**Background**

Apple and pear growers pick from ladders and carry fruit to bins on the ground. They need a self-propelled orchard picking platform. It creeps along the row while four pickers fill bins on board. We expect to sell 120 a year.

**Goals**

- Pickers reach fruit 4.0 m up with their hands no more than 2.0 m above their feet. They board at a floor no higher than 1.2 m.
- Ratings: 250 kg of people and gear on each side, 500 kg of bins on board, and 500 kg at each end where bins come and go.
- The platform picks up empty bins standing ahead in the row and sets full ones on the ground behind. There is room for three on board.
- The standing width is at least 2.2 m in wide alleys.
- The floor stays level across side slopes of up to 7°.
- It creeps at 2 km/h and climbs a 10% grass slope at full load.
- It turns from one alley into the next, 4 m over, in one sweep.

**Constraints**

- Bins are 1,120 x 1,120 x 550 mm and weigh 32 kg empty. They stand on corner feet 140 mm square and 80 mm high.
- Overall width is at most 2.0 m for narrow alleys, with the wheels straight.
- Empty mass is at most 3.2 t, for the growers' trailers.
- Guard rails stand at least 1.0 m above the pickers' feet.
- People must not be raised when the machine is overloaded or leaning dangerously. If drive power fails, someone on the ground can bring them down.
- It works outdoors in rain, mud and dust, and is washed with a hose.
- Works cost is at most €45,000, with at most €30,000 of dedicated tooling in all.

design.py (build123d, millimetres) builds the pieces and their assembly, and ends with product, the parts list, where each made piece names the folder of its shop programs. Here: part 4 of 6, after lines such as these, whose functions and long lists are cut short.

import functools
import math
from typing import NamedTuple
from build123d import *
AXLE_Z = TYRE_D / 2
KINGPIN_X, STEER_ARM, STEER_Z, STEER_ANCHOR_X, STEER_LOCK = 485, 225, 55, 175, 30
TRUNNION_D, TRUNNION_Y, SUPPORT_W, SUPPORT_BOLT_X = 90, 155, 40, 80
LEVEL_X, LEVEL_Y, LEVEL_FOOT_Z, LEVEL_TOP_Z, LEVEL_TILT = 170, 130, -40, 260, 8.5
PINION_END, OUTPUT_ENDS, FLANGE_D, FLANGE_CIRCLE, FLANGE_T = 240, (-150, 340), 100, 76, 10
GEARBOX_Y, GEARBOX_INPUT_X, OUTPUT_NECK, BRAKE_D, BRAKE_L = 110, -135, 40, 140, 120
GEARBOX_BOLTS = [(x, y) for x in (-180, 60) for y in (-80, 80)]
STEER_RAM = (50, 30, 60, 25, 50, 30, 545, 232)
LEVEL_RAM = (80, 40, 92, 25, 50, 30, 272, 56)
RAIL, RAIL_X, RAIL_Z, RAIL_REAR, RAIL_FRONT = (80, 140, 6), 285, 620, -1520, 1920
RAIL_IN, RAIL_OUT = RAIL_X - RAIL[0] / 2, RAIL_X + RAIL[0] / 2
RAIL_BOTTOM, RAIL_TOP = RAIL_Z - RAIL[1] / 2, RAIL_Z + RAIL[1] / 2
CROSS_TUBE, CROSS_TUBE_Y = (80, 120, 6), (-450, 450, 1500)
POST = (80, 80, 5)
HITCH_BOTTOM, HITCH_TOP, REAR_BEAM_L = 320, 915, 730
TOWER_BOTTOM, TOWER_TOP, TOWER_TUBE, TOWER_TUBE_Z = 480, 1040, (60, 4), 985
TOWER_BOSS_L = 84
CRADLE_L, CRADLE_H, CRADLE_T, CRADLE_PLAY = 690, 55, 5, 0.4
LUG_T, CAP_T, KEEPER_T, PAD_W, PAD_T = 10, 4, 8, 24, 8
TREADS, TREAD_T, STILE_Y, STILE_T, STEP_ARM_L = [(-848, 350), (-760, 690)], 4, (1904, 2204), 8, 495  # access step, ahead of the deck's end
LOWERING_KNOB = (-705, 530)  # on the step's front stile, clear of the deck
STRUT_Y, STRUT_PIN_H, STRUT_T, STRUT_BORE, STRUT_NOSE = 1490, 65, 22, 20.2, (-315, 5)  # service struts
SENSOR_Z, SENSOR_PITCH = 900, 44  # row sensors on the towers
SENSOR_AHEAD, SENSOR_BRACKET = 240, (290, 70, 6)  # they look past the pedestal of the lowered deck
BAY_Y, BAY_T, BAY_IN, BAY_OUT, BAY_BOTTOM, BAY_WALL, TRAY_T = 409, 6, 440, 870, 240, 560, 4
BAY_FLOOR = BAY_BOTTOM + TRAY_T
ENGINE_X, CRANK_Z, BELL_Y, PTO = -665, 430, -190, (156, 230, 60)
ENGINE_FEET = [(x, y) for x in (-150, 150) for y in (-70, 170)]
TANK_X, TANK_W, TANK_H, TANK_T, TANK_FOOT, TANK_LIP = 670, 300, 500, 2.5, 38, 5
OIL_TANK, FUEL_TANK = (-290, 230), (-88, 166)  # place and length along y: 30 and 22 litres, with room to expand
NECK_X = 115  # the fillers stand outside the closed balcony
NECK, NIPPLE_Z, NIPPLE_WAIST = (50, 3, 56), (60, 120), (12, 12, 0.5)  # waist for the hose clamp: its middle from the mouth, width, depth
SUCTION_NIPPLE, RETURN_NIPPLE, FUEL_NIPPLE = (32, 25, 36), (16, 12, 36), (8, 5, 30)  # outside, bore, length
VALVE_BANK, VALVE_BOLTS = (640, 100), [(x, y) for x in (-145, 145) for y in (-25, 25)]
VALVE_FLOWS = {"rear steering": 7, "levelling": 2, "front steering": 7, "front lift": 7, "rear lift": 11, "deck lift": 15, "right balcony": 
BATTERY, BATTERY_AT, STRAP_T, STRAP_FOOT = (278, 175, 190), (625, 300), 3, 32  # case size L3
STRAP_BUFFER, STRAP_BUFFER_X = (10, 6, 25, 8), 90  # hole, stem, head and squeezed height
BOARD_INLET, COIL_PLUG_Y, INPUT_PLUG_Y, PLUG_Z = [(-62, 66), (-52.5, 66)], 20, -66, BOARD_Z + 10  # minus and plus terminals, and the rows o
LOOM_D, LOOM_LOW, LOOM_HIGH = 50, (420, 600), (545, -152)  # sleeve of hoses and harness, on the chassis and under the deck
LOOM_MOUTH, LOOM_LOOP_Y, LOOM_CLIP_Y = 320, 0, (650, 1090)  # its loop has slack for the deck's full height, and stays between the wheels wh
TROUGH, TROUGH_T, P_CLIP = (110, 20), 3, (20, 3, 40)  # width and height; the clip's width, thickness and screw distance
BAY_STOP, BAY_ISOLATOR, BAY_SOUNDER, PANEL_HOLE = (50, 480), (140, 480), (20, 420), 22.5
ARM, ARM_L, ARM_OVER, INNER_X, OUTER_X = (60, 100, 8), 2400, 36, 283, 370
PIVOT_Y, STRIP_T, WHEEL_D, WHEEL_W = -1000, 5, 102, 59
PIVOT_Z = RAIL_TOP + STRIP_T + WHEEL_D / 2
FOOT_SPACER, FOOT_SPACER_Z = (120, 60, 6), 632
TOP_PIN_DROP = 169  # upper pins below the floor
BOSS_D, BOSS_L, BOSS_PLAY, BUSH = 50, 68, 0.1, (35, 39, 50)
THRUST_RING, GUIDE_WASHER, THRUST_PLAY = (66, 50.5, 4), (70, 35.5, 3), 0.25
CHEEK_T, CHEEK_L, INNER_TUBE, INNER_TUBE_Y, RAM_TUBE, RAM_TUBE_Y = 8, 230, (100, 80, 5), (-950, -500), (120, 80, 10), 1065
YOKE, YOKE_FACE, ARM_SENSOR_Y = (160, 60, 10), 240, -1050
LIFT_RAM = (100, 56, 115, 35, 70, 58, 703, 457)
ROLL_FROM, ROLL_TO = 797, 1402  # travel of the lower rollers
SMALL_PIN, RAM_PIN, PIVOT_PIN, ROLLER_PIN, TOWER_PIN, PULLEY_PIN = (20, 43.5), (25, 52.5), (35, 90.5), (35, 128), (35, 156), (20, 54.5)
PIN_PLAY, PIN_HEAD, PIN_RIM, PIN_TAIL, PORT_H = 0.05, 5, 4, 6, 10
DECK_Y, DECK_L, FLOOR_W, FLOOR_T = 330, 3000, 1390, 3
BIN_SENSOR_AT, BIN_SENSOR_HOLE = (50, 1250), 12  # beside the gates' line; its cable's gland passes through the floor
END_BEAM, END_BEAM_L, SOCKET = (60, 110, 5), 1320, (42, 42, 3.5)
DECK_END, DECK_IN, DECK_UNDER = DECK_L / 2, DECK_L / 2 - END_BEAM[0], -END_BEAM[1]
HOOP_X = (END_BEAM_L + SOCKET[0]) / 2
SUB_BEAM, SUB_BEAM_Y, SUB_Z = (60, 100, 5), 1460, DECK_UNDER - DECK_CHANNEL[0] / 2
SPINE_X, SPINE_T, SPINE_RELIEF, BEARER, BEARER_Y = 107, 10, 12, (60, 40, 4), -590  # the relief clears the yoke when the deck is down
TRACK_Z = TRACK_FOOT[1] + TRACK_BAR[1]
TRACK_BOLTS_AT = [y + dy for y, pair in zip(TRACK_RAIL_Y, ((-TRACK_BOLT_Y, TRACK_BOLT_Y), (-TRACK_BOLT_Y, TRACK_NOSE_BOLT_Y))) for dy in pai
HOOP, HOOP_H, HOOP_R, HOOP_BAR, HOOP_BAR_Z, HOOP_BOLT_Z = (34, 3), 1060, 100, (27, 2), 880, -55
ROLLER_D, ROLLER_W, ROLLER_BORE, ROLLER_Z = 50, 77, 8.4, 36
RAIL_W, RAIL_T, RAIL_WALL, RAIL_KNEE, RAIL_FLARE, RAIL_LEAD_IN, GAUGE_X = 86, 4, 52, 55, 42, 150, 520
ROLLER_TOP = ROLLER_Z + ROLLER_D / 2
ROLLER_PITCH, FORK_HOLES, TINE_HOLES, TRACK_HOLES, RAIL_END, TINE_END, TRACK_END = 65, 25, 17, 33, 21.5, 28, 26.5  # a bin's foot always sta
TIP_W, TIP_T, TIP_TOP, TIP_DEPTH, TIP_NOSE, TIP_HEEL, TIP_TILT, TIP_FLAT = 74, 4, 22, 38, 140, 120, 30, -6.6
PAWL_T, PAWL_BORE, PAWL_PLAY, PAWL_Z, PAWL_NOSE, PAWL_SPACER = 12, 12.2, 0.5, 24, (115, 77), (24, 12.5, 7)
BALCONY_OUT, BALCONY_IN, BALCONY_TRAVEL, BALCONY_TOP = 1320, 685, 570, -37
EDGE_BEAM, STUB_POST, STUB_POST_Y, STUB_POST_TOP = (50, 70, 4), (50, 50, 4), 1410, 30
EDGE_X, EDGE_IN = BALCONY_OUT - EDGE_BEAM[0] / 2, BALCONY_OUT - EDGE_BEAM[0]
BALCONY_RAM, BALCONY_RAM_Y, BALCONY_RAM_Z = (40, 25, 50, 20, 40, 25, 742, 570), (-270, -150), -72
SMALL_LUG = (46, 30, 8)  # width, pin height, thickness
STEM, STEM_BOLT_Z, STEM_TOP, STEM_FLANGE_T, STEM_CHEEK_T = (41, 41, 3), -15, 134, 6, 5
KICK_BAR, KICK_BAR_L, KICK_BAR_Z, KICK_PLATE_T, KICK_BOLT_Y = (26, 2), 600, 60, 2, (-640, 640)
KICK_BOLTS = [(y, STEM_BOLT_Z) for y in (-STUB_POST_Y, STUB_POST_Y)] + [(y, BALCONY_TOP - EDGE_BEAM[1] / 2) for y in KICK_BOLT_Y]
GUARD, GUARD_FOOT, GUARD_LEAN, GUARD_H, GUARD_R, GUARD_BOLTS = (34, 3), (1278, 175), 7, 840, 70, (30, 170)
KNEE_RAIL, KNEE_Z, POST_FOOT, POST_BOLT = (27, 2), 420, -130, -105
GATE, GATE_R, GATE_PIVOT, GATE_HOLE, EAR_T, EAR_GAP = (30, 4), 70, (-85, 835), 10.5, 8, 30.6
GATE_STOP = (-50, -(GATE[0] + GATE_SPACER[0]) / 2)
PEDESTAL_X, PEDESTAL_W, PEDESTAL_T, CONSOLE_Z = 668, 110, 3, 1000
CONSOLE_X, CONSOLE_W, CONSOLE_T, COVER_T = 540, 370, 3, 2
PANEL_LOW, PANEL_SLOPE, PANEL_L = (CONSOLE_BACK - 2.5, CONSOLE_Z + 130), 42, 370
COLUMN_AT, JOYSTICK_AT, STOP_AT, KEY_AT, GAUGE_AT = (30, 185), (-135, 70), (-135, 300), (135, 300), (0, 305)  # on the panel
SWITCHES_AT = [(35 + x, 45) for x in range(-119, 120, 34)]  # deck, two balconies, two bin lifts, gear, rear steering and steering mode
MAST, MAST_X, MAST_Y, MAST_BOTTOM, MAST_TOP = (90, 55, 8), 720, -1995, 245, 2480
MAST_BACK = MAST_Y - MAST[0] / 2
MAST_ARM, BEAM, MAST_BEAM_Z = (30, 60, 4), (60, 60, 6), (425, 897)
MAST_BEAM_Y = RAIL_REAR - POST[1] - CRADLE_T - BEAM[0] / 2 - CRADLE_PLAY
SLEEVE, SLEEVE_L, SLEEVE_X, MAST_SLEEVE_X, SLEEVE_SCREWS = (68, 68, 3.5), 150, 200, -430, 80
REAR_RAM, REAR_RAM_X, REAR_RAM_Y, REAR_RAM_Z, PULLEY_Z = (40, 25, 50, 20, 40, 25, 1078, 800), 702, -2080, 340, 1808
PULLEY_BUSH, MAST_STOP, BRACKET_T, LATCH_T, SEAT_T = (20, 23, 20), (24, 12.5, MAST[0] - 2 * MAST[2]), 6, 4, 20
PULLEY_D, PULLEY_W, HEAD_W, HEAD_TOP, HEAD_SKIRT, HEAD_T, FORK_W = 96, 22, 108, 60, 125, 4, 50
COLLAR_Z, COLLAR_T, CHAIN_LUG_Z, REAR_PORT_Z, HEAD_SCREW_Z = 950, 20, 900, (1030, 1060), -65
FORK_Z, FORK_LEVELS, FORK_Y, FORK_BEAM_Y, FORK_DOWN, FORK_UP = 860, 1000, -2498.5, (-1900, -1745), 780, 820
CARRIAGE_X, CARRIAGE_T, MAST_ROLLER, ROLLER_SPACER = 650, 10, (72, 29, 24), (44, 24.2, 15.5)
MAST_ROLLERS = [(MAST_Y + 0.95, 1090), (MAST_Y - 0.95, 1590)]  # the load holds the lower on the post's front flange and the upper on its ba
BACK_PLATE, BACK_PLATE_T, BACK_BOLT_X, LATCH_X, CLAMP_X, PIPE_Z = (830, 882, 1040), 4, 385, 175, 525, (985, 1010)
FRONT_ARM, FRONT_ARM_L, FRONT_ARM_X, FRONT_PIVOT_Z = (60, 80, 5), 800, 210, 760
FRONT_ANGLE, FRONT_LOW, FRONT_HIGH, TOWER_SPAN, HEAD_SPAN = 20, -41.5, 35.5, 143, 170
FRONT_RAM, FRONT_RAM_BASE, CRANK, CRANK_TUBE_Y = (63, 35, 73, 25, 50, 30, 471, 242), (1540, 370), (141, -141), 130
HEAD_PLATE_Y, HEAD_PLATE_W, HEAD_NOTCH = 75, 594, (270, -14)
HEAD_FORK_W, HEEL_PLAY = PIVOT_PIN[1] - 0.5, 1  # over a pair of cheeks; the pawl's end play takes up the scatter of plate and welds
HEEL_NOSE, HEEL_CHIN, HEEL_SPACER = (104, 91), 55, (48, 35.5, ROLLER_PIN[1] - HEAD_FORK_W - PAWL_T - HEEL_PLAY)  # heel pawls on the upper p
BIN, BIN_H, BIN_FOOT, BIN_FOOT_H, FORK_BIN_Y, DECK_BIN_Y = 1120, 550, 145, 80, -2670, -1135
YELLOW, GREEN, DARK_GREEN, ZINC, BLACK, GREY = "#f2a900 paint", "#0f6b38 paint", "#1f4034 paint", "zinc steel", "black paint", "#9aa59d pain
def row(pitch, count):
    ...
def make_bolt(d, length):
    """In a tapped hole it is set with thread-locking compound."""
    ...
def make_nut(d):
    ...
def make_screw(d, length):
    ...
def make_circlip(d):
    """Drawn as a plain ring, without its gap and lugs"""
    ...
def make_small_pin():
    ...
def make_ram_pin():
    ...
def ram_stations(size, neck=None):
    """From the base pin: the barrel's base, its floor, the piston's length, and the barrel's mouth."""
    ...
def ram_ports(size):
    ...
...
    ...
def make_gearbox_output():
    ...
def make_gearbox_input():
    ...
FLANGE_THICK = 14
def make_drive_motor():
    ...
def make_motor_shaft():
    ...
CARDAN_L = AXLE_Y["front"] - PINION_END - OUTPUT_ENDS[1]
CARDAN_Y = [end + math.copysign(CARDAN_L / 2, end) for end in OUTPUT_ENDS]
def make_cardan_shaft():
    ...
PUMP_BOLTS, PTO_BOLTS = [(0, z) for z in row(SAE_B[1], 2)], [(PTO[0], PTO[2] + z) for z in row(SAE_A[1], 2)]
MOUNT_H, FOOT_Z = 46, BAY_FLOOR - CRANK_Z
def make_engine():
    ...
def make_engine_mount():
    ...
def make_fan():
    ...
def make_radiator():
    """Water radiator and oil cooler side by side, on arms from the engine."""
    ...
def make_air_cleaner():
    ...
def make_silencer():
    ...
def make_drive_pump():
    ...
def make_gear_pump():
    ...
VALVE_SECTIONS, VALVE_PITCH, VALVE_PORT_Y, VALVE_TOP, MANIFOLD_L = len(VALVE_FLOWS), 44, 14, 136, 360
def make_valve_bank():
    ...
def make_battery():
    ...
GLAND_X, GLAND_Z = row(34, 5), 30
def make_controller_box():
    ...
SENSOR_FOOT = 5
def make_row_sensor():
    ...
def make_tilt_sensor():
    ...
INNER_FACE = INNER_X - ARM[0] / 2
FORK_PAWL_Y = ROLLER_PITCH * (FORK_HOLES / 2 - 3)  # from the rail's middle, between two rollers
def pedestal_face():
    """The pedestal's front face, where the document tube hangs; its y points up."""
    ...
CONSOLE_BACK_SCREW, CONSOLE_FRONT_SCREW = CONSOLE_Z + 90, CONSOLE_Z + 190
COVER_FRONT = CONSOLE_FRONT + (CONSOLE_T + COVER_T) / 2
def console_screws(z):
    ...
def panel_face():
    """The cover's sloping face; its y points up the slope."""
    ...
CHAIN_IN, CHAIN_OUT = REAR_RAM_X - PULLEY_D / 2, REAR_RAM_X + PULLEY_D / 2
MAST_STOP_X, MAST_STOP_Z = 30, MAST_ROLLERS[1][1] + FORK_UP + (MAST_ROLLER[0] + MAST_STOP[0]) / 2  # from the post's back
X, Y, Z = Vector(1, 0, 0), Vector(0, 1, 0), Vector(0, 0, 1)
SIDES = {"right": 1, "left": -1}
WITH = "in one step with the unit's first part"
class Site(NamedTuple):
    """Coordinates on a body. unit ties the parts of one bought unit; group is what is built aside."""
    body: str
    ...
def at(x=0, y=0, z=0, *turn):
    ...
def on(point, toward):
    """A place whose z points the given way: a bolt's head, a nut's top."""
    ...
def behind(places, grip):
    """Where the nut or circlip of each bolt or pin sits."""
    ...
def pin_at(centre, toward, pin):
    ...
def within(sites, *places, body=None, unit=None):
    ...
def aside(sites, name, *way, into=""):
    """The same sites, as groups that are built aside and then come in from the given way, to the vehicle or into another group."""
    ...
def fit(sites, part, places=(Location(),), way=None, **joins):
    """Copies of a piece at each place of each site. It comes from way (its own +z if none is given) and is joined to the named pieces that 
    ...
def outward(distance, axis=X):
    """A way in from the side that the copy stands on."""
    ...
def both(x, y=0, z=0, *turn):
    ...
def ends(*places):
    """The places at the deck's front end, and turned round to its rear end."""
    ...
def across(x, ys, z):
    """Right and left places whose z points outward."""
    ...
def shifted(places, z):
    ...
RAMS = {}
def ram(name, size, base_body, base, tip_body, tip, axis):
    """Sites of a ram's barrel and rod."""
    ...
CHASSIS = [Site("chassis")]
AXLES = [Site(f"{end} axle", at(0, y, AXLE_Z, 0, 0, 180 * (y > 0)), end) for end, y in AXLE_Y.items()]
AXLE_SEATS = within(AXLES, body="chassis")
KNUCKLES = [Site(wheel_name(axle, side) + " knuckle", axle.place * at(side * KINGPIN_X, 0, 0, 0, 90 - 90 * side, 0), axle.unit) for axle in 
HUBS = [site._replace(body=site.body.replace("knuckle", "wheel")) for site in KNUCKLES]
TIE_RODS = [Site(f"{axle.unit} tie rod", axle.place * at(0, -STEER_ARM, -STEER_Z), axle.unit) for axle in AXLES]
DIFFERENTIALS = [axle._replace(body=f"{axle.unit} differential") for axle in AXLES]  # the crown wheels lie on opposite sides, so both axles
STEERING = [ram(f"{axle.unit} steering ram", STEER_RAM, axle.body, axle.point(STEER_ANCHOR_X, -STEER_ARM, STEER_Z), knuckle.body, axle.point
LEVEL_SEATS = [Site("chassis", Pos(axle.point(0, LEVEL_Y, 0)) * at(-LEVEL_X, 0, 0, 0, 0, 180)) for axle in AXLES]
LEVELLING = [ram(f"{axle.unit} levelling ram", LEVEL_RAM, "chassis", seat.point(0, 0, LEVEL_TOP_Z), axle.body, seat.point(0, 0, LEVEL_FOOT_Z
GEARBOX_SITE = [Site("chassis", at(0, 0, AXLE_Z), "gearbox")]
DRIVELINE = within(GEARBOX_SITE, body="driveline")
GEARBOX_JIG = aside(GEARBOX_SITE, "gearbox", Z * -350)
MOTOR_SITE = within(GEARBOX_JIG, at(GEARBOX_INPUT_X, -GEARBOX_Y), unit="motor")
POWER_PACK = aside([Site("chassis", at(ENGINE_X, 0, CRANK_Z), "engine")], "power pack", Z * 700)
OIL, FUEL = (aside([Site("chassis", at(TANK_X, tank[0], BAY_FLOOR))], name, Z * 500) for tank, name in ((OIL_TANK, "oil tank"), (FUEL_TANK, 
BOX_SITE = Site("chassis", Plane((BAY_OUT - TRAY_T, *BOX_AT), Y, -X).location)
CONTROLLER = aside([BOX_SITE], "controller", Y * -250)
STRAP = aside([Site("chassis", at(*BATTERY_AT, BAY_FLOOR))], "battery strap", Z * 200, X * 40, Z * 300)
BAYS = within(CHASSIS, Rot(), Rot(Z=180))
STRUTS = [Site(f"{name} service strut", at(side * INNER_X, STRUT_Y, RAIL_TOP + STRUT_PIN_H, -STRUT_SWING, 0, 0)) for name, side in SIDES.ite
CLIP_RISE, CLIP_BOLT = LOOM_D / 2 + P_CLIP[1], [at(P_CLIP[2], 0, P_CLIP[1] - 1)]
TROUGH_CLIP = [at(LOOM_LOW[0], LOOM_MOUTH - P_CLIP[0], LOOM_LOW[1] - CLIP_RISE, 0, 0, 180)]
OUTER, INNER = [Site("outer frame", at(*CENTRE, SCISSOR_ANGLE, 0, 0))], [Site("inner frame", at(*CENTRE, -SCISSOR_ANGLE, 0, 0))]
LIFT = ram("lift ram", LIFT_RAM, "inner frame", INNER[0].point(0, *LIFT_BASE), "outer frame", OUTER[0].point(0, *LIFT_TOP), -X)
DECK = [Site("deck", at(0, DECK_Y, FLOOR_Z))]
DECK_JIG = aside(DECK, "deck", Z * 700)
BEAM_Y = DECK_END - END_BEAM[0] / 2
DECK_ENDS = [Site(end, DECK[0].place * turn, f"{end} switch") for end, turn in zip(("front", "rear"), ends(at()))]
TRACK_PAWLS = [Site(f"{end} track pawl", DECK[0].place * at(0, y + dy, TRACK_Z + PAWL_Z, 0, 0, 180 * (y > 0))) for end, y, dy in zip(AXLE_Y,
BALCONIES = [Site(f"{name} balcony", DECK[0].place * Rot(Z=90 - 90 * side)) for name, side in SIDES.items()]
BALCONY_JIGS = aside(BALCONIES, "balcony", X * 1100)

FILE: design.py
BALCONY_PINS = [(Vector(-side * (SPINE_X - SPINE_T / 2 - SMALL_LUG[1]), y, BALCONY_RAM_Z), Vector(side * (EDGE_IN - SMALL_LUG[1]), y, BALCONY_RAM_Z)) for side, y in zip(SIDES.values(), BALCONY_RAM_Y)]
BALCONY_RAMS = [ram(f"{site.body} ram", BALCONY_RAM, "deck", DECK[0].point(base), site.body, DECK[0].point(tip), site.way(-Y)) for site, (base, tip) in zip(BALCONIES, BALCONY_PINS)]
RAM_ENDS = [site._replace(place=site.place * at(side * tip.X, side * tip.Y, tip.Z)) for site, side, (_, tip) in zip(BALCONY_JIGS, SIDES.values(), BALCONY_PINS)]
LUG_GAP = BALCONY_RAM[5] + SMALL_LUG[2] + 2
STEMS = aside(within(BALCONIES, *[at(EDGE_X, y) for y in (-STUB_POST_Y, STUB_POST_Y)]), "rail bracket", Z * 120)
LEANING = within(BALCONIES, at(GUARD_FOOT[0], 0, GUARD_FOOT[1], 0, GUARD_LEAN, 0))
GUARD_JIGS = aside(LEANING, "guard rail", Z * 250)
EAR_Y = STUB_POST_Y + GUARD[0] / 2
GATES = [Site(f"{site.body.split()[0]} {'front' if site.way(Y * end).Y > 0 else 'rear'} gate", site.place * at(GATE_PIVOT[0], end * (EAR_Y - EAR_GAP / 2), GATE_PIVOT[1])) for site in LEANING for end in (-1, 1)]
GATE_JIGS = aside(GATES, "gate", X * -150)
GATE_BOLTS, GATE_STOPS = ([on((GATE_PIVOT[0] + dx, end * (EAR_Y + EAR_T), GATE_PIVOT[1] + dz), Y * end) for end in (-1, 1)] for dx, dz in ((0, 0), GATE_STOP))
GUARD_BUSHES = [on((0, end * STUB_POST_Y, z), Y * end) for end in (-1, 1) for z in GUARD_BOLTS] + [on((0, 0, POST_BOLT), Y)]
GUARD_BOLT_PLACES = shifted(GUARD_BUSHES, GUARD[0] / 2 + STEM_CHEEK_T)
STEM_BOLTS = [on((BALCONY_OUT + KICK_PLATE_T, y, z), X) for y, z in KICK_BOLTS]
PEDESTAL = within(DECK_JIG, at(PEDESTAL_X, DECK_END))
CONSOLE = within(PEDESTAL, at(CONSOLE_X - PEDESTAL_X))
COVER = aside(within(DECK, at(CONSOLE_X, DECK_END)), "console cover", Z * 400)
PANEL = within(COVER, panel_face().location)
COLUMN = within(PANEL, at(*COLUMN_AT, -COVER_T), unit="steering unit")
HAND_WHEEL = within(COLUMN, body="steering wheel")
MANUAL = within(DECK, at(PEDESTAL_X, DECK_END) * pedestal_face().location)

MAST_JIG = aside(CHASSIS, "mast", Z * 70, Y * -400)
CARRIAGE = [Site("carriage")]
CARRIAGE_JIG = aside(CARRIAGE, "carriage", Z * 1700)
FORK_HOLE_Y = [FORK_Y + y for y in row(ROLLER_PITCH, FORK_HOLES)]
LOWER_ROLLERS, UPPER_ROLLERS = across(GAUGE_X, FORK_HOLE_Y[3:], FORK_Z + ROLLER_Z), across(GAUGE_X, FORK_HOLE_Y, FORK_Z + FORK_LEVELS + ROLLER_Z)
LOWER_AXLES, UPPER_AXLES = (behind(places, RAIL_W / 2) for places in (LOWER_ROLLERS + across(GAUGE_X, FORK_HOLE_Y[:1], FORK_Z + ROLLER_Z), UPPER_ROLLERS))
FORK_BEAMS = [at(0, y, FORK_Z - BEAM[1] / 2 + dz) for dz in (0, FORK_LEVELS) for y in FORK_BEAM_Y]
SLEEVE_PLAY = (SLEEVE[1] - BEAM[1]) / 2 - SLEEVE[2]
FORK_SLEEVES = shifted([beam * at(x, 0, 0, 180 * (beam.position.Z > FORK_Z), 0, 0) for x in (SLEEVE_X, -SLEEVE_X) for beam in FORK_BEAMS], SLEEVE_PLAY)  # the lower fork's screws are on top, clear of the ground
FORK_PAWLS = [Site(f"{level} fork pawl", at(0, FORK_Y + FORK_PAWL_Y, FORK_Z + PAWL_Z + dz, 0, 0, 180)) for level, dz in (("lower", 0), ("upper", FORK_LEVELS))]
FORK_PAWL_JIGS = aside(FORK_PAWLS, "fork pawl", Z * 150, into="carriage")  # laid in before the rails are welded on over them
PAWLS, PAWL_SEATS = TRACK_PAWLS + FORK_PAWLS, within(TRACK_PAWLS, body="deck") + within(FORK_PAWLS, body="carriage")
MAST_SLEEVE = [at(MAST_SLEEVE_X, MAST_BEAM_Y, MAST_BEAM_Z[0] + SLEEVE_PLAY)]
MAST_SCREWS, FORK_SCREWS = ([place * at(x) for place in places for x in row(SLEEVE_SCREWS, 2)] for places in (MAST_SLEEVE, FORK_SLEEVES))
ROLLER_STUDS = [place for y, z in MAST_ROLLERS for place in across(CARRIAGE_X + CARRIAGE_T, [y], z)]
BIN_STOPS = [Site(f"{name} bin stop", at(side * GAUGE_X, FORK_HOLE_Y[0], FORK_Z + ROLLER_Z, TIP_TILT, 0, 0)) for name, side in SIDES.items()]
REAR_BARRELS = [Site("chassis", Plane((side * REAR_RAM_X, REAR_RAM_Y, REAR_RAM_Z), Y * -side, Z).location, name) for name, side in SIDES.items()]
REAR_RODS = [Site(f"{site.unit} mast rod", site.place * at(0, 0, PULLEY_Z - REAR_RAM_Z), site.unit) for site in REAR_BARRELS]
PULLEYS = [site._replace(place=Pos(site.place.position)) for site in REAR_RODS]
PULLEY_JIGS = aside(PULLEYS, "pulley", Z * 100)
MAST_FACE, CRADLE_FACE = MAST_BEAM_Y - BEAM[0] / 2, MAST_BEAM_Y - BEAM[0] / 2 - CRADLE_PLAY - CRADLE_T
CRADLE_GRIP = BEAM[0] + 2 * (CRADLE_PLAY + CRADLE_T)
CRADLE_BOLT, LATCH_BOLTS = [on((0, CRADLE_FACE, MAST_BEAM_Z[0]), -Y)], [on((x, CRADLE_FACE - LATCH_T, MAST_BEAM_Z[1]), -Y) for x in (-LATCH_X, LATCH_X)]
BACK_BOLTS = [on((x, MAST_FACE - BACK_PLATE_T, MAST_BEAM_Z[1] + 8), -Y) for x in (-BACK_BOLT_X, BACK_BOLT_X)]
MAST_STOPS = [on((side * (MAST_X - MAST_STOP_X), MAST_BACK + MAST[0], MAST_STOP_Z), Y) for side in SIDES.values()]
BRACKET_Z = MAST_BEAM_Z[1] + BEAM[1] / 2

FRONT_ARMS = [Site("front arms", at(0, TOWER_Y, FRONT_PIVOT_Z, FRONT_ANGLE, 0, 0))]
FRONT_JIG = aside(FRONT_ARMS, "front arms", Y * 400)
LINKS = [Site(f"{name} front link", at(side * FRONT_ARM_X, LINK_Y, LINK_Z, LINK_ANGLE, 0, 0)) for name, side in SIDES.items()]
LINK_JIGS = aside(LINKS, "front link", Y * 300)
HEAD = [Site("front fork", Pos(HEAD_PIN))]
HEAD_JIG = aside(HEAD, "front fork", Y * 300)
FRONT = ram("front ram", FRONT_RAM, "chassis", Vector(0, *FRONT_RAM_BASE), "front arms", FRONT_ARMS[0].point(0, *CRANK), -X)
TINE_HOLE_Y = [HEAD_PLATE_Y + LUG_T + TINE_END + ROLLER_PITCH * k for k in range(TINE_HOLES)]
TINE_ROLLERS = across(FRONT_ARM_X, TINE_HOLE_Y[:-3], ROLLER_Z)
TINE_AXLES = shifted(TINE_ROLLERS + across(FRONT_ARM_X, TINE_HOLE_Y[-2:], ROLLER_Z), RAIL_W / 2)
STOP_JIGS = aside(BIN_STOPS, "bin stop", Z * 100)
TINE_TIPS = aside(within(HEAD, *both(FRONT_ARM_X, TINE_HOLE_Y[-1], ROLLER_Z, 0, 0, 180)), "tine tip", Z * 100)
FORK_BIN = [Site("fork bin", at(0, FORK_BIN_Y, FORK_Z + FORK_LEVELS + ROLLER_TOP))]
DECK_BIN = [Site("deck bin", DECK[0].place * at(0, DECK_BIN_Y, TRACK_Z + ROLLER_TOP))]

# Pins, each with the body that holds it
FOOT_PINS = [pin_at((side * OUTER_X, PIVOT_Y, PIVOT_Z), X * side, PIVOT_PIN) for side in SIDES.values()]
LOW_PINS = across(INNER_FACE + ARM[0] + CHEEK_T + GUIDE_WASHER[2], [ARM_L / 2], 0)  # their circlips lie inboard, away from the keepers
STRUT_PINS = [pin_at(site.point(0, 0, 0), X * side, SMALL_PIN) for site, side in zip(STRUTS, SIDES.values())]
TOP_PINS = [pin_at((side * INNER_X, PIVOT_Y - DECK_Y, -TOP_PIN_DROP), X * -side, PIVOT_PIN) for side in SIDES.values()]
TOP_ROLLER_PINS = [on((side * (OUTER_X - BOSS_L / 2), ARM_L / 2, 0), X * -side) for side in SIDES.values()]
TOWER_PINS = [on((side * (RAIL_IN + TOWER_BOSS_L), y, z), X * side) for side in SIDES.values() for y, z in ((TOWER_Y, FRONT_PIVOT_Z), (LINK_Y, LINK_Z))]
HEAD_FACE = FRONT_ARM_X + HEAD_FORK_W / 2
HEAD_PINS, HEEL_PINS = [pin_at((side * FRONT_ARM_X, 0, -HEAD_SPAN), X * side, PIVOT_PIN) for side in SIDES.values()], across(HEAD_FACE + HEEL_SPACER[2] + PAWL_T + HEEL_PLAY, [0], 0)
HEEL_PAWLS = [Site(f"{name} heel pawl", HEAD[0].place * at(side * (HEAD_FACE + HEEL_SPACER[2] + (PAWL_T + HEEL_PLAY) / 2))) for name, side in SIDES.items()]
LIFT_PINS = [Site(body, pin_at(point, X, PIVOT_PIN)) for body, point in (RAMS["lift ram"][1:3], RAMS["lift ram"][3:5])]


def ram_pins(*names, pin, base=True, tip=True, lift=0):
    """Sites of the pins at a ram's ends; each head faces against the ram's own pin axis."""
    found = []
    for _, base_body, foot, tip_body, head, axis in (RAMS[name] for name in names):
        found += [Site(body, pin_at(point + axis * lift, -axis, pin)) for body, point, wanted in ((base_body, foot, base), (tip_body, head, tip)) if wanted]
    return found


EYE_OFFSET = RAM_PIN[1] / 2 - STEER_RAM[5] / 2 - 0.5  # a pin through an eye and one lug
LEVEL_TOP_PINS = ram_pins("rear levelling ram", "front levelling ram", pin=RAM_PIN, tip=False)
AXLE_PINS = ram_pins("rear levelling ram", "front levelling ram", pin=RAM_PIN, base=False) + ram_pins("rear steering ram", "front steering ram", pin=RAM_PIN, lift=EYE_OFFSET)
FRONT_PINS = ram_pins("front ram", pin=RAM_PIN)
BALCONY_BASE_PINS, BALCONY_TIP_PINS = (ram_pins("right balcony ram", "left balcony ram", pin=SMALL_PIN, base=inner, tip=not inner) for inner in (True, False))
MAST_PINS = [pin_at((side * REAR_RAM_X, REAR_RAM_Y, REAR_RAM_Z), -Y, SMALL_PIN) for side in SIDES.values()]
PULLEY_PINS = [pin_at((0, -HEAD_T / 2, 0), -Y, PULLEY_PIN)]
HERE = [Location()]


def toward_cardan(point):
    """A flange bolt is drawn along the shaft, then sideways."""
    return [Y * math.copysign(22, CARDAN_Y[point.Y > 0] - point.Y), outward(30)(point)]


def under_deck(distance):
    """A pin is drawn inboard, then down."""
    return lambda point: [outward(-distance)(point), Z * -160]


POSTS = "Right post, Left post"
GROOVED = "Small pin, Ram pin, Pivot pin, Guide pin, Roller pin, Tower pin, Pulley pin, Centre shaft, Short stub, Long stub"
BAY_BUTTONS = [on((BAY_OUT, *point), X) for point in (BAY_STOP, BAY_ISOLATOR, BAY_SOUNDER)]
KNOB_PLACE = [on((LOWERING_KNOB[0], STILE_Y[1] + STILE_T / 2, LOWERING_KNOB[1]), Y)]
PANEL_PARTS = [at(*point) for point in (STOP_AT, KEY_AT, JOYSTICK_AT, GAUGE_AT)]
TRAY_BOLTS = [at(x, y, BAY_FLOOR + TANK_T) for x, y in tank_bolts(OIL_TANK) + tank_bolts(FUEL_TANK)]
STRAP_PLACES = [at(x, y, BAY_FLOOR + STRAP_T) for x, y in STRAP_BOLTS]
TRACK_BOLTS = [at(side * GAUGE_X, y, TRACK_Z + RAIL_T) for side in SIDES.values() for y in TRACK_BOLTS_AT]
HOOP_PADS = across(HOOP_X + SOCKET[0] / 2, (-BEAM_Y, BEAM_Y), HOOP_BOLT_Z)
ROW_SENSORS = within(CHASSIS, *[Plane((side * (RAIL_OUT + SENSOR_BRACKET[2]), TOWER_Y + SENSOR_AHEAD, SENSOR_Z), Y * side, X * side).location for side in SIDES.values()])
TILT_SENSOR, HEIGHT_SENSOR = within(CHASSIS, at(TILT_SENSOR_X, 0, RAIL_BOTTOM)), within(OUTER, at(OUTER_X, ARM_SENSOR_Y, ARM[1] / 2))
CONSOLE_SCREWS = [on((x, y, z), way) for y, height, way in ((PANEL_LOW[0] - COVER_T / 2, CONSOLE_BACK_SCREW, -Y), (COVER_FRONT + COVER_T / 2, CONSOLE_FRONT_SCREW, Y)) for x, z in console_screws(height)]
CRUSH_SWITCHES = within(DECK_ENDS, Plane((0, SUB_BEAM_Y + SUB_BEAM[0] / 2, SUB_Z), Z, Y).location, body="deck")
PLUNGERS = [site._replace(body=f"{site.unit} plunger") for site in CRUSH_SWITCHES]
SENSOR_SCREWS = [at(0, y, SENSOR_FOOT) for y in row(SENSOR_PITCH, 2)]
BIN_SENSORS = within(DECK, *ends(at(*BIN_SENSOR_AT)))


# ---------------------------------------------------------------- hoses, chains and wires
HOSE_D, FEED_D, MAIN_D, BRANCH_D, SUCTION_D, FUEL_D, PIPE_D, CHAIN_D = 13, 19, 25, 30, 42, 13, 12, 12
BATTERY_D, TRUNK_D, CHARGE_D, WIRE_D = 10, 12, 7, 5
HOSE_PITCH, LANE_X, LANE_Z, OVER_AXLE_Z, OVER_TUBE_Z, WIRE_LANE_X, LOOM_ENTRY = 15, 290, 420, 600, 694, 230, 385


def via(site, *points):
    return [(site.body, site.point(*point)) for point in points]


def fixed(*points):
    return via(CHASSIS[0], *points)


def cable(d, *runs, finish="black rubber"):
    """Through the corners of its runs, each rounded with three diameters. Between two points that give its direction it hangs free."""
    corners = [corner for run in runs for corner in run]
    legs = [b[1] - a[1] for a, b in zip(corners, corners[1:])]
    wanted = [0, *[0 if corner[2:] else 3.1 * d * math.tan(math.radians(a.get_angle(b) / 2)) for corner, a, b in zip(corners[1:], legs, legs[1:])], 0]
    room = [min(1, 0.98 * leg.length / max(a + b, 1)) for leg, a, b in zip(legs, wanted, wanted[1:])]
    through = [(*corners[0], legs[0])]
    for (body, point, *given), a, b, back, before, after in zip(corners[1:], legs, legs[1:], wanted[1:], room, room[1:]):
        back *= min(before, after)
        through += [(body, point - a.normalized() * back, a), (body, point + b.normalized() * back, b)] if back > 1 else [(body, point, given[0] if given else b)]
    through.append((*corners[-1], legs[-1]))
    return {"d": d, "finish": finish, "through": [[body, [round(v, 1) for v in point], [round(v, 3) for v in way.normalized()]] for body, point, way in through]}


def into_port(barrel, size, k, lead=50, angle=180):
    """The last two corners of a hose to port k of a ram."""
    return via(barrel, *[port_way(angle) * (size[2] / 2 + PORT_H + out) + Z * ram_ports(size)[k] for out in (lead, 0)])


def from_valve(name, k, way):
    """Port k of a valve section, up, inboard, and along the right chassis rail to the end of the bays."""
    section = list(VALVE_FLOWS).index(name)
    x, y, z = VALVE_BANK[0] + row(VALVE_PITCH, VALVE_SECTIONS)[section], VALVE_BANK[1] - way * VALVE_PORT_Y * (2 * k - 1), LANE_Z + HOSE_PITCH * section
    lane = LANE_X - HOSE_PITCH * k
    return fixed((x, y, BAY_FLOOR + VALVE_TOP), (x, y, z), (lane, y, z), (lane, way * 540, z))


def loom(end_y):
    """Back along its trough, round the loop that follows the deck, and forward under it."""
    (x0, z0), (x1, z1) = LOOM_LOW, LOOM_HIGH
    low, high = fixed((x0, LOOM_MOUTH, z0), (x0, LOOM_LOOP_Y, z0)), via(DECK[0], (x1, LOOM_LOOP_Y - DECK_Y, z1), (x1, end_y, z1))
    return [low[0], (*low[1], -Y), (*high[0], Y), high[1]]


def to_loom(x):
    """From over the battery to the loom's mouth."""
    return fixed((x, LOOM_ENTRY, LOOM_LOW[1]), (LOOM_LOW[0], LOOM_ENTRY, LOOM_LOW[1]))


def up_pedestal(k, *last):
    """Out of the loom, through the front gusset, and up inside the pedestal."""
    x, y = PEDESTAL_X + row(HOSE_PITCH + 1, 5)[k], DECK_END + 150 + HOSE_PITCH * k / 2
    return loom(DECK_END + 60) + via(DECK[0], (x - 30, y - 20, -340), (x, y + 20, -240), (x, DECK_END + 250, 330), (x, DECK_END + 210, 880), (x, DECK_END + 210, CONSOLE_Z + 30)) + list(last)

def hoses():
    bank_end, oil, fuel = VALVE_BANK[0] - MANIFOLD_L / 2, OIL_TANK[0], FUEL_TANK[0]
    nipple, fuel_nipple = (TANK_X - TANK_W / 2 - size[2] for size in (SUCTION_NIPPLE, FUEL_NIPPLE))
    low, high = (BAY_FLOOR + z for z in NIPPLE_Z)
    pump, gear_pump, cooler, injection = ENGINE_X + 75, ENGINE_X + PTO[0] + 42, ENGINE_X + 175, ENGINE_X + 135
    lines = [cable(SUCTION_D, fixed((nipple, oil, low), (-250, oil, low), (-480, oil, 410), (pump, oil, 410))),
             cable(BRANCH_D, fixed((-250, oil, low), (-345, oil + 100, low), (-345, 170, low), (-345, 170, 492), (gear_pump, 170, 492))),
             cable(HOSE_D, fixed((GEARBOX_INPUT_X, -200, AXLE_Z + 56), (GEARBOX_INPUT_X, -200, 500), (-480, -258, 468), (pump, -258, 468))),  # case drains: motor to pump, and on to the return
             cable(HOSE_D, fixed((-680, -330, CRANK_Z + 54), (-680, -330, 560), (-392, -330, 560), (-392, -220, 560))),
             *[cable(MAIN_D, fixed((pump, -378, z), (x, -384, z), (x, -GEARBOX_Y - 195, z))) for x, z in ((-162, 420), (-108, 392))],
             cable(FEED_D, fixed((gear_pump, 135, 505), (-320, 135, 505), (-320, 260, 440), (-320, 260, low), (380, 260, low), (380, 80, low), (bank_end, 80, low))),
             cable(FEED_D, fixed((bank_end, 120, low), (400, 120, low), (400, 290, low), (-400, 290, low), (-400, 372, 400), (cooler, 372, 400))),
             cable(MAIN_D, fixed((cooler, 372, 600), (-405, 372, 600), (-405, -220, 600), (-320, -220, 290), (260, -220, 290), (380, oil, high), (nipple, oil, high))),
             *[cable(FUEL_D, fixed((fuel_nipple, fuel, z), (330, fuel, z), (330, y, 275), (-400, y, 275), (-395, y, 640), (-460, y + 190, 640), (injection, y + 190, 640))) for z, y in ((low, -176), (high, -192))]]
    for k in (0, 1):
        side, rear_port, front_port = HOSE_PITCH * k, *[into_port(barrel, STEER_RAM, k, 60, 90) for barrel, _ in STEERING]
        rear_level, front_level = (into_port(barrel, LEVEL_RAM, k, 120) for barrel, _ in LEVELLING)
        steering_line = fixed((215 - side, 680, OVER_AXLE_Z + 20), (215 - side, 1250, OVER_AXLE_Z + 20), (front_port[0][1].X, 1370, OVER_AXLE_Z), (front_port[0][1].X, 1495, 520)) + front_port
        lines += [cable(HOSE_D, from_valve("rear steering", k, -1), fixed((50 - side, -660, OVER_AXLE_Z), (50 - side, -1220, OVER_AXLE_Z), (rear_port[0][1].X, -1305, OVER_AXLE_Z - 30)), rear_port),
                  cable(HOSE_D, from_valve("levelling", k, 1), fixed((60, 620 + side, 500), (-LEVEL_X, 620 + side, 540)), front_level),
                  cable(HOSE_D, rear_level[::-1], fixed(*[(-LEVEL_X - side, y, OVER_TUBE_Z) for y in (-560, 560)]), front_level),  # joins like sides of the two levelling rams
                  cable(HOSE_D, from_valve("front steering", k, 1), fixed((215 - side, 600, 490)), steering_line),
                  cable(HOSE_D, from_valve("front lift", k, 1), fixed(*[(180 - side, y, z) for y, z in ((680, OVER_AXLE_Z), (1150, OVER_AXLE_Z), (1420, OVER_TUBE_Z), (1600, OVER_TUBE_Z))]), into_port(FRONT[0], FRONT_RAM, k, 80)),
                  cable(HOSE_D, from_valve("rear lift", k, -1), fixed((100 - side, -660, OVER_AXLE_Z), (100 - side, -1270, OVER_AXLE_Z), (100 - side, -1300, 820), (440, -1400, PIPE_Z[k]), (440, MAST_BEAM_Y + 8, PIPE_Z[k]))),
                  cable(HOSE_D, from_valve("deck lift", k, 1), fixed((130 + side, 620, 640)), into_port(LIFT[0], LIFT_RAM, k, 65 + side))]
        for balcony, (barrel, _) in zip(BALCONIES, BALCONY_RAMS):
            over_loom = (balcony, k) == (BALCONIES[0], 1)
            port = into_port(barrel, BALCONY_RAM, k, 75 if over_loom else 40)
            y, turn = port[0][1].Y - DECK_Y, LOOM_CLIP_Y[0] + 90
            rise = [(585, y + 130, -140)] if over_loom else [(585, y, -160), (585, y, BALCONY_RAM_Z)]
            valve = from_valve(balcony.body, k, 1)[0]
            lines.append(cable(HOSE_D, [valve], fixed((valve[1].X, valve[1].Y, LOOM_LOW[1])), to_loom(valve[1].X), loom(turn), via(DECK[0], (625, turn, -185), (625, y + 300, -185), *rise), port))
        unit_ports = [via(COLUMN[0], *[(x, row(36, 2)[k], z) for z in (-175, -125)]) for x in row(36, 2)]
        lines += [cable(HOSE_D, fixed((bank_end + 80, VALVE_BANK[1] - 42, low + side), (bank_end + 80, 14, low + side), (410 + side, 14, low + side), (410 + side, 14, 490), (530 + side, 60, 545), (530 + side, 160, LOOM_LOW[1])),
                        to_loom(530 + side), up_pedestal(k, *unit_ports[0])),
                  cable(HOSE_D, steering_line[::-1], fixed((215 - side, 560, 530), (250 - side, LOOM_ENTRY, 512), (560, LOOM_ENTRY, 512)), to_loom(560), up_pedestal(k + 2, *unit_ports[1]))]
        right, left = [via(barrel, *[port_way(angle) * (REAR_RAM[2] / 2 + PORT_H + out) + Z * (REAR_PORT_Z[k] - REAR_RAM_Z) for out in (0, 40)]) for barrel, angle in zip(REAR_BARRELS, (135, 45))]
        pipe = [(755, y, PIPE_Z[k]) for y in (-1800, MAST_BEAM_Y + 8)]
        lines.append(cable(PIPE_D, right, fixed(*pipe, *[(-x, y, z) for x, y, z in reversed(pipe)]), left[::-1], finish=ZINC))
    knob_x, knob_z = LOWERING_KNOB
    pull = cable(WIRE_D, fixed((knob_x, STILE_Y[1] - 36, knob_z), (knob_x, 1860, knob_z), (-200, 1860, knob_z), (-200, 1800, OVER_TUBE_Z), (140, 1800, OVER_TUBE_Z), (140, 540, OVER_TUBE_Z), (110, 540, 640), (110, 620, 640)),
                 into_port(LIFT[0], LIFT_RAM, 0, 50))  # emergency lowering
    return lines + [pull, cable(LOOM_D, loom(DECK_END - 100))]


def chains():
    """Leaf chains from the mast, over the pulley on the ram, to the carriage."""
    r, anchor = PULLEY_D / 2, 50
    return [{"d": CHAIN_D, "finish": "blackened steel", "through": [
        ["chassis", [side * CHAIN_OUT, REAR_RAM_Y, COLLAR_Z + COLLAR_T + anchor], list(Z)],
        *[[pulley.body, list(pulley.point(side * x, 0, z)), list(way)] for x, z, way in ((r, 0, Z), (0, r, X * -side), (-r, 0, -Z))],
        ["carriage", [side * CHAIN_IN, REAR_RAM_Y, CHAIN_LUG_Z + COLLAR_T / 2 + anchor], list(-Z)]]} for pulley, side in zip(PULLEYS, SIDES.values())]


def wires():
    post_y, post_z = BATTERY_AT[1] - 63, BAY_FLOOR + BATTERY[2] - 2
    isolator, starter, branch = Vector(BAY_OUT - 40, *BAY_ISOLATOR), (ENGINE_X - 128, 50, CRANK_Z + 50), (400, 340, 480)
    inside = [[(*terminal, PLUG_Z)] for terminal in BOARD_INLET] + [[(x, y, PLUG_Z), (x, y + 25, 43), (x, 76, 43)] for x, y in zip(GLAND_X[2:], (COIL_PLUG_Y, COIL_PLUG_Y, INPUT_PLUG_Y))]
    glands = [via(BOX_SITE, *run, (x, 95, GLAND_Z), (x, 170, GLAND_Z)) for x, run in zip(GLAND_X, inside)]
    gland_z, coil_z = glands[0][-1][1].Z, BAY_FLOOR + 104
    console = via(PANEL[0], (115, 240, -110))
    lines = [cable(BATTERY_D, fixed((BATTERY_AT[0] + 110, post_y, post_z), (BATTERY_AT[0] + 110, post_y, 486), (780, isolator.Y, 486), isolator + Z * 6), finish="red plastic"),
             cable(BATTERY_D, fixed(isolator - Z * 4, (790, isolator.Y, 476), (790, 205, 530), (-380, 205, 530), (-505, 95, 620), (-505, 95, 840), (-857, 95, 840), (-857, 95, starter[2]), (starter[0], 95, starter[2]), starter), finish="red plastic"),
             cable(BATTERY_D, fixed((BATTERY_AT[0] - 110, post_y, post_z), (BATTERY_AT[0] - 110, post_y, 530), (-380, post_y, 530), (ENGINE_X + PTO[0] + 55, 255, 560))),
             cable(CHARGE_D, fixed((starter[0], 150, 600), (starter[0], 80, 600), (starter[0], 80, starter[2] + 15), (starter[0], 50, starter[2] + 15)), finish="red plastic"),
             cable(TRUNK_D, glands[1], fixed((785, 200, gland_z), (785, 200, 470), (785, isolator.Y, 470), isolator - Z * 10)),
             cable(CHARGE_D, glands[0], fixed((785, 200, gland_z), (785, 190, 462), (BATTERY_AT[0] - 110, 190, 462), (BATTERY_AT[0] - 110, post_y, 462), (BATTERY_AT[0] - 110, post_y, post_z))),  # the controller's minus
             cable(TRUNK_D, glands[2], fixed((836, 193, gland_z), (790, 193, coil_z), (440, 193, coil_z), (440, 7, coil_z), (800, 7, coil_z))),
             cable(TRUNK_D, glands[3], fixed((780, 350, gland_z), (780, *branch[1:]), branch)),
             cable(TRUNK_D, glands[4], fixed((776, LOOM_ENTRY, gland_z)), to_loom(776), up_pedestal(4, *console)),
             *[cable(WIRE_D, fixed(branch, (380, 230, 555), (790, 70, 555), (790, *point), (BAY_OUT - 40, *point))) for point in (BAY_STOP, BAY_SOUNDER)],
             cable(WIRE_D, fixed(branch, (-440, 320, 480), (-440, -230, 560), (ENGINE_X + 52, -230, 560), (ENGINE_X + 52, -230, 500), (ENGINE_X + 52, BELL_Y - 70, 500))),
             cable(WIRE_D, fixed(branch, (-430, 310, 480), (-430, 60, 600), (ENGINE_X + 135, 60, 600))),
             cable(WIRE_D, fixed(branch, (40, 300, 505), (0, GEARBOX_Y + BRAKE_L / 2, 505), (0, GEARBOX_Y + BRAKE_L / 2, AXLE_Z + BRAKE_D / 2))),
             cable(WIRE_D, fixed(branch, (148, 280, 480), (148, 140, AXLE_Z + 40), (148, 95, AXLE_Z + 40))),
             cable(WIRE_D, fixed(branch, (210, 300, 480), (210, 170, 565)), via(TILT_SENSOR[0], (50, 0, 12), (22, 0, 12)))]

    def lane(side, y):
        """Inside a chassis rail, out of the tyres' way."""
        return fixed(branch, (side * WIRE_LANE_X, *branch[1:]), (side * WIRE_LANE_X, branch[1], OVER_TUBE_Z), (side * WIRE_LANE_X, y, OVER_TUBE_Z))

    def to_sensor(barrel, size, angle=180):
        return via(barrel, *[port_way(angle) * (size[2] / 2 + out) + Z * (ram_stations(size)[0] + 8) for out in (40, 0)])

    lines += [cable(WIRE_D, lane(1, -880), fixed((328, -880, OVER_TUBE_Z)), via(HEIGHT_SENSOR[0], (-42, 0, 12), (-22, 0, 12))),
              cable(WIRE_D, lane(1, 620), to_sensor(LIFT[0], LIFT_RAM)),
              *[cable(WIRE_D, lane(-1, axle.point(0, 2 * LEVEL_Y).Y), to_sensor(barrel, LEVEL_RAM)) for axle, (barrel, _) in zip(AXLES, LEVELLING)],
              *[cable(WIRE_D, lane(side, axle.point(0, -STEER_ARM).Y), to_sensor(barrel, STEER_RAM)) for side, axle, (barrel, _) in zip((1, -1), AXLES, STEERING)],
              *[cable(WIRE_D, lane(side, 1850), fixed((side * 335, 1885, OVER_TUBE_Z), (side * 345, 1895, SENSOR_Z), (side * 345, TOWER_Y + SENSOR_AHEAD - 14, SENSOR_Z))) for side in SIDES.values()]]
    x, z = LOOM_HIGH
    to_ends = [(x, DECK_END - 100, z)], [(x, LOOM_CLIP_Y[0] + 90, z), (x - 55, LOOM_CLIP_Y[0] + 90, z + 30), (x - 55, 130 - DECK_END, z + 30), (x, 80 - DECK_END, z)]
    for switch, sensor, end, run in zip(CRUSH_SWITCHES, BIN_SENSORS, (1, -1), to_ends):
        trunk = via(DECK[0], *run, (x, end * (DECK_END + 30), z), (0, end * (DECK_END + 30), DECK_UNDER - 5))
        lines += [cable(WIRE_D, trunk, via(switch, (20, 0, 22))), cable(WIRE_D, trunk, via(sensor, (0, 0, DECK_UNDER - 5), (0, 0, -10)))]
    backs = [(*point, deep) for points, deep in (((STOP_AT, KEY_AT, JOYSTICK_AT), 40), ((GAUGE_AT,), 30), (SWITCHES_AT, 28)) for point in points]
    return lines + [cable(WIRE_D, console, via(PANEL[0], *[(math.copysign(85, x - COLUMN_AT[0]) + COLUMN_AT[0], y, -60) for y in (235, 100)] * (y < COLUMN_AT[1]), (x, y, -deep - 25), (x, y, -deep))) for x, y, deep in backs]


if __name__ == "__main__":
    assembly = Compound(children=[
        # ---- chassis weldment
        *fit(CHASSIS, make_chassis_rail(), both(RAIL_X, (RAIL_FRONT + RAIL_REAR) / 2, RAIL_Z), Z * 200),  # Chassis rail
        *fit(CHASSIS, make_cross_tube(), [at(0, y, RAIL_Z) for y in CROSS_TUBE_Y], Z * 200, weld="Chassis rail"),  # Cross tube
        *fit(CHASSIS, make_hitch_post(), both(RAIL_X, RAIL_REAR - POST[1] / 2, HITCH_BOTTOM), Y * -100, weld="Chassis rail"),  # Hitch post
        *fit(CHASSIS, make_rear_beam(), [at(0, RAIL_REAR + POST[0] / 2, RAIL_TOP + POST[1] / 2)], Z * 250, weld="Chassis rail, Hitch post"),  # Rear beam
        *fit(CHASSIS, make_lower_cradle(), [at(0, MAST_BEAM_Y, MAST_BEAM_Z[0])], Y * -100, weld="Hitch post"),  # Lower cradle
        *fit(CHASSIS, make_upper_cradle(), [at(0, MAST_BEAM_Y, MAST_BEAM_Z[1])], Y * -100, weld="Hitch post"),  # Upper cradle
        *fit(CHASSIS, make_tower(), both(RAIL_X, TOWER_Y), Y * 100, weld="Chassis rail"),  # Tower
        *fit(CHASSIS, make_tower_boss(), shifted(TOWER_PINS, -TOWER_BOSS_L / 2), weld="Tower"),  # Tower boss
        *fit(CHASSIS, make_tower_tube(), [at(0, TOWER_Y, TOWER_TUBE_Z)], Z * 150, weld="Tower"),  # Tower tube
        *fit(CHASSIS, make_sensor_bracket(), both(RAIL_OUT + SENSOR_BRACKET[2] / 2, TOWER_Y + SENSOR_AHEAD / 2, SENSOR_Z), outward(100), weld="Tower"),  # Sensor bracket
        *fit(CHASSIS, make_post_cap(), both(RAIL_X, TOWER_Y, TOWER_TOP) + both(RAIL_X, RAIL_REAR - POST[1] / 2, HITCH_TOP), weld="Tower, Hitch post"),  # Post cap
        *fit(AXLE_SEATS, make_axle_plate(), [at(0, 0, SUPPORT_TOP)], Z * -100, weld="Chassis rail"),  # Axle plate
        *fit(GEARBOX_SITE, make_gearbox_plate(), [at(0, 0, GEARBOX_TOP)], Z * -100, weld="Chassis rail"),  # Gearbox plate
        *fit(LEVEL_SEATS, make_levelling_lug(), [at(0, y, LEVEL_TOP_Z) for y in row(RAM_PIN[1] - 0.5 - LUG_T, 2)], Z * 200, weld="Chassis rail"),  # Levelling lug
        *fit(CHASSIS, make_front_ram_lug(), both((RAM_PIN[1] - 0.5 - LUG_T) / 2, *FRONT_RAM_BASE), Z * -200, weld="Cross tube"),  # Front ram lug
        *fit(CHASSIS, make_foot_lug(), both(RAIL_OUT + LUG_T / 2, PIVOT_Y, PIVOT_Z), outward(100), weld="Chassis rail"),  # Foot lug
        *fit(CHASSIS, make_foot_spacer(), both(OUTER_X, PIVOT_Y, FOOT_SPACER_Z), outward(100), weld="Foot lug"),  # Foot spacer
        *fit(CHASSIS, make_foot_lug(), both(2 * OUTER_X - RAIL_OUT - LUG_T / 2, PIVOT_Y, PIVOT_Z), outward(100), weld="Foot spacer"),  # Foot lug
        *fit(CHASSIS, make_wear_strip(), both(INNER_X, (ROLL_FROM + ROLL_TO) / 2, RAIL_TOP), weld="Chassis rail"),  # Wear strip
        *fit(CHASSIS, make_keeper(), both(RAIL_OUT + KEEPER_T / 2, (ROLL_FROM + ROLL_TO) / 2, PIVOT_Z), outward(100), weld="Chassis rail"),  # Keeper
        *fit(CHASSIS, make_strut_lug(), [place for x in row(SMALL_PIN[1] - 0.5 - LUG_T, 2) for place in both(INNER_X + x, STRUT_Y, RAIL_TOP + STRUT_PIN_H)], Z * 100, weld="Chassis rail"),  # Strut lug
        *fit(CHASSIS, make_step_arm(), [at(-RAIL_OUT - STEP_ARM_L / 2, STILE_Y[0] - (STILE_T + BEAM[0]) / 2, RAIL_Z)], X * -100, weld="Chassis rail"),  # Step arm
        *fit(CHASSIS, make_step_stile(), [at(0, STILE_Y[0])], Y * 100, weld="Step arm"),  # Step stile
        *fit(CHASSIS, make_step_tread(), [at(x, sum(STILE_Y) / 2, z) for x, z in TREADS], Y * 100, weld="Step stile"),  # Step tread
        *fit(CHASSIS, make_step_stile(), [at(0, STILE_Y[1])], Y * 100, weld="Step tread"),  # Step stile
        *fit(BAYS, make_bay_bracket(), [at(0, y) for y in row(2 * BAY_Y + BAY_T, 2)], X * 100, weld="Chassis rail"),  # Bay bracket
        *fit(BAYS[:1], make_tank_tray(), HERE, X * 500, weld="Bay bracket"),  # Tank tray
        *fit(BAYS[1:], make_engine_tray(), HERE, X * 500, weld="Bay bracket"),  # Engine tray
        *fit(CHASSIS, make_battery_stop(), [at(BATTERY_AT[0], BATTERY_AT[1] + y, BAY_FLOOR) for y in row(BATTERY[1] + TRAY_T + 0.8, 2)], Z * 450, weld="Tank tray"),  # Battery stop
        *fit(CHASSIS, make_loom_trough(), [at(LOOM_LOW[0], 0, LOOM_LOW[1] - CLIP_RISE)], Z * 200, weld="Bay bracket"),  # Loom trough
        *fit(CHASSIS, make_loom_clip(), TROUGH_CLIP),  # Loom clip
        *fit(within(CHASSIS, *TROUGH_CLIP), make_bolt(8, 20), CLIP_BOLT, Z * 80),  # Bolt M8x20
        *fit(within(CHASSIS, *TROUGH_CLIP), make_nut(8), behind([at(P_CLIP[2])], TROUGH_T)),  # Nut M8
        *fit(STRUTS, make_service_strut(), HERE, Z * -100),  # Service strut
        *fit(CHASSIS, make_small_pin(), STRUT_PINS),  # Small pin
        *fit(CHASSIS, make_circlip(20), behind(STRUT_PINS, SMALL_PIN[1]), snap=GROOVED),  # Circlip 20
        # ---- axles and driveline
        *fit([sites[0] for sites in LEVELLING], make_levelling_barrel(), HERE, Z * 400),  # Levelling barrel
        *fit([sites[1] for sites in LEVELLING], make_levelling_rod(), HERE, WITH),  # Levelling rod
        *fit(LEVEL_TOP_PINS, make_ram_pin()),  # Ram pin
        *fit(LEVEL_TOP_PINS, make_circlip(25), behind(HERE, RAM_PIN[1]), snap=GROOVED),  # Circlip 25
        *fit(AXLES, make_axle_housing(), HERE, Z * -300),  # Axle housing
        *fit(AXLE_SEATS, make_axle_support(), [at(0, y) for y in row(2 * TRUNNION_Y, 2)], WITH),  # Axle support
        *fit(within(AXLES, body="driveline"), make_pinion(), HERE, WITH),  # Pinion
        *fit(DIFFERENTIALS, make_differential(), HERE, WITH),  # Differential
        *fit(KNUCKLES, make_knuckle(), HERE, WITH),  # Knuckle
        *fit(HUBS, make_hub(), HERE, WITH),  # Hub
        *fit(HUBS, make_hub_bearing(), [on((x + 12.5, 0, 0), X) for x in HUB_BEARINGS], WITH),  # Hub bearing
        *fit(HUBS, make_hub_seal(), [on((HUB_BEARINGS[0] - 12, 0, 0), X)], WITH),  # Hub seal
        *fit(TIE_RODS, make_tie_rod(), HERE, WITH),  # Tie rod
        *fit(AXLE_SEATS, make_bolt(16, 45), [at(x, y, RAIL_BOTTOM - AXLE_Z) for x in row(2 * SUPPORT_BOLT_X, 2) for y in row(2 * TRUNNION_Y, 2)]),  # Bolt M16x45
        *fit([sites[0] for sites in STEERING], make_steering_barrel(), HERE, [X * -25, Z * 1100]),  # Steering barrel
        *fit([sites[1] for sites in STEERING], make_steering_rod(), HERE, WITH),  # Steering rod
        *fit(AXLE_PINS, make_ram_pin()),  # Ram pin
        *fit(AXLE_PINS, make_circlip(25), behind(HERE, RAM_PIN[1]), snap=GROOVED),  # Circlip 25
        *fit(GEARBOX_JIG, make_gearbox_case()),  # Gearbox case
        *fit(DRIVELINE, make_gearbox_output(), HERE, WITH),  # Gearbox output
        *fit(within(GEARBOX_SITE, at(GEARBOX_INPUT_X), body="motor shaft"), make_gearbox_input(), HERE, WITH),  # Gearbox input
        *fit(MOTOR_SITE, make_drive_motor(), HERE, Y * -100),  # Drive motor
        *fit(within(MOTOR_SITE, body="motor shaft"), make_motor_shaft(), HERE, WITH),  # Motor shaft
        *fit(GEARBOX_JIG, make_bolt(12, 30), [on((x, -GEARBOX_Y - FLANGE_THICK, z), -Y) for x, z in MOTOR_BOLTS], Y * -230),  # Bolt M12x30
        *fit(CHASSIS, make_bolt(12, 30), [at(x, y, RAIL_BOTTOM) for x, y in GEARBOX_BOLTS]),  # Bolt M12x30
        *fit(DRIVELINE, make_cardan_shaft(), [at(0, y) for y in CARDAN_Y], Z * -200),  # Cardan shaft
        *fit(DRIVELINE, make_bolt(10, 20), [on((x, y - way * (CARDAN_L / 2 - FLANGE_T), z), Y * way) for y in CARDAN_Y for x, z in FLANGE_BOLTS for way in (1, -1)], toward_cardan),  # Bolt M10x20
        *fit(TILT_SENSOR, make_tilt_sensor()),  # Tilt sensor
        *fit(ROW_SENSORS, make_row_sensor()),  # Row sensor
        *fit(TILT_SENSOR + ROW_SENSORS, make_screw(5, 12), SENSOR_SCREWS),  # Screw M5x12
        # ---- engine bay
        *fit(POWER_PACK, make_engine(), HERE, Z * 100),  # Engine
        *fit(POWER_PACK, make_engine_mount(), [at(x, y, FOOT_Z) for x, y in ENGINE_FEET], WITH),  # Engine mount
        *fit(POWER_PACK, make_fan(), [at(0, 305, 150)], WITH),  # Fan
        *fit(POWER_PACK, make_radiator(), HERE, WITH),  # Radiator
        *fit(POWER_PACK, make_air_cleaner(), HERE, WITH),  # Air cleaner
        *fit(POWER_PACK, make_silencer(), HERE, WITH),  # Silencer
        *fit(POWER_PACK, make_drive_pump(), [at(0, BELL_Y)], Y * -250),  # Drive pump
        *fit(POWER_PACK, make_bolt(12, 30), [on((x, BELL_Y - FLANGE_THICK, z), -Y) for x, z in PUMP_BOLTS]),  # Bolt M12x30
        *fit(POWER_PACK, make_gear_pump(), [at(*PTO)], [Y * -15, X * 150]),  # Gear pump
        *fit(POWER_PACK, make_bolt(10, 30), [on((x, PTO[1] - FLANGE_THICK, z), -Y) for x, z in PTO_BOLTS]),  # Bolt M10x30
        *fit(CHASSIS, make_bolt(10, 16), [on((ENGINE_X + x, y, BAY_BOTTOM), -Z) for x, y in ENGINE_FEET]),  # Bolt M10x16
        # ---- tank bay
        *fit(OIL, make_oil_tank_shell()),  # Oil tank shell
        *fit(OIL, make_oil_tank_wrapper(), HERE, Y * 250, weld="Oil tank shell"),  # Oil tank wrapper
        *fit(FUEL, make_fuel_tank_shell()),  # Fuel tank shell
        *fit(FUEL, make_fuel_tank_wrapper(), HERE, Y * 250, weld="Fuel tank shell"),  # Fuel tank wrapper
        *fit(OIL + FUEL, make_filler_neck(), [at(NECK_X, 0, TANK_H)], weld="Oil tank wrapper, Fuel tank wrapper"),  # Filler neck
        *fit(OIL, make_suction_nipple(), [on((-TANK_W / 2, 0, NIPPLE_Z[0]), -X)], weld="Oil tank shell"),  # Suction nipple
        *fit(OIL, make_return_nipple(), [on((-TANK_W / 2, 0, NIPPLE_Z[1]), -X)], weld="Oil tank shell"),  # Return nipple
        *fit(FUEL, make_fuel_nipple(), [on((-TANK_W / 2, 0, z), -X) for z in NIPPLE_Z], weld="Fuel tank shell"),  # Fuel nipple
        *fit(CHASSIS, make_valve_bank(), [at(*VALVE_BANK, BAY_FLOOR)], [Z * 100, X * 30, Z * 400]),  # Valve bank
        *fit(CHASSIS, make_bolt(8, 20), [on((x, y, BAY_BOTTOM), -Z) for x, y in BANK_BOLTS]),  # Bolt M8x20
        *fit(CHASSIS, make_battery(), [at(*BATTERY_AT, BAY_FLOOR)], Z * 500),  # Battery
        *fit(STRAP, make_battery_strap()),  # Battery strap
        *fit(STRAP, make_strap_buffer(), [on((x, 0, BATTERY[2] + STRAP_BUFFER[3]), -Z) for x in row(2 * STRAP_BUFFER_X, 2)], press="Battery strap"),  # Strap buffer
        *fit(CHASSIS, make_bolt(8, 20), TRAY_BOLTS + STRAP_PLACES[1:]),  # Bolt M8x20
        *fit(CHASSIS, make_bolt(8, 20), STRAP_PLACES[:1], [Z * 70, X * -120]),  # Bolt M8x20
        *fit(CHASSIS, make_nut(8), behind(TRAY_BOLTS, TANK_T + TRAY_T) + behind(STRAP_PLACES, STRAP_T + TRAY_T)),  # Nut M8
        *fit(CONTROLLER, make_controller_box()),  # Controller box
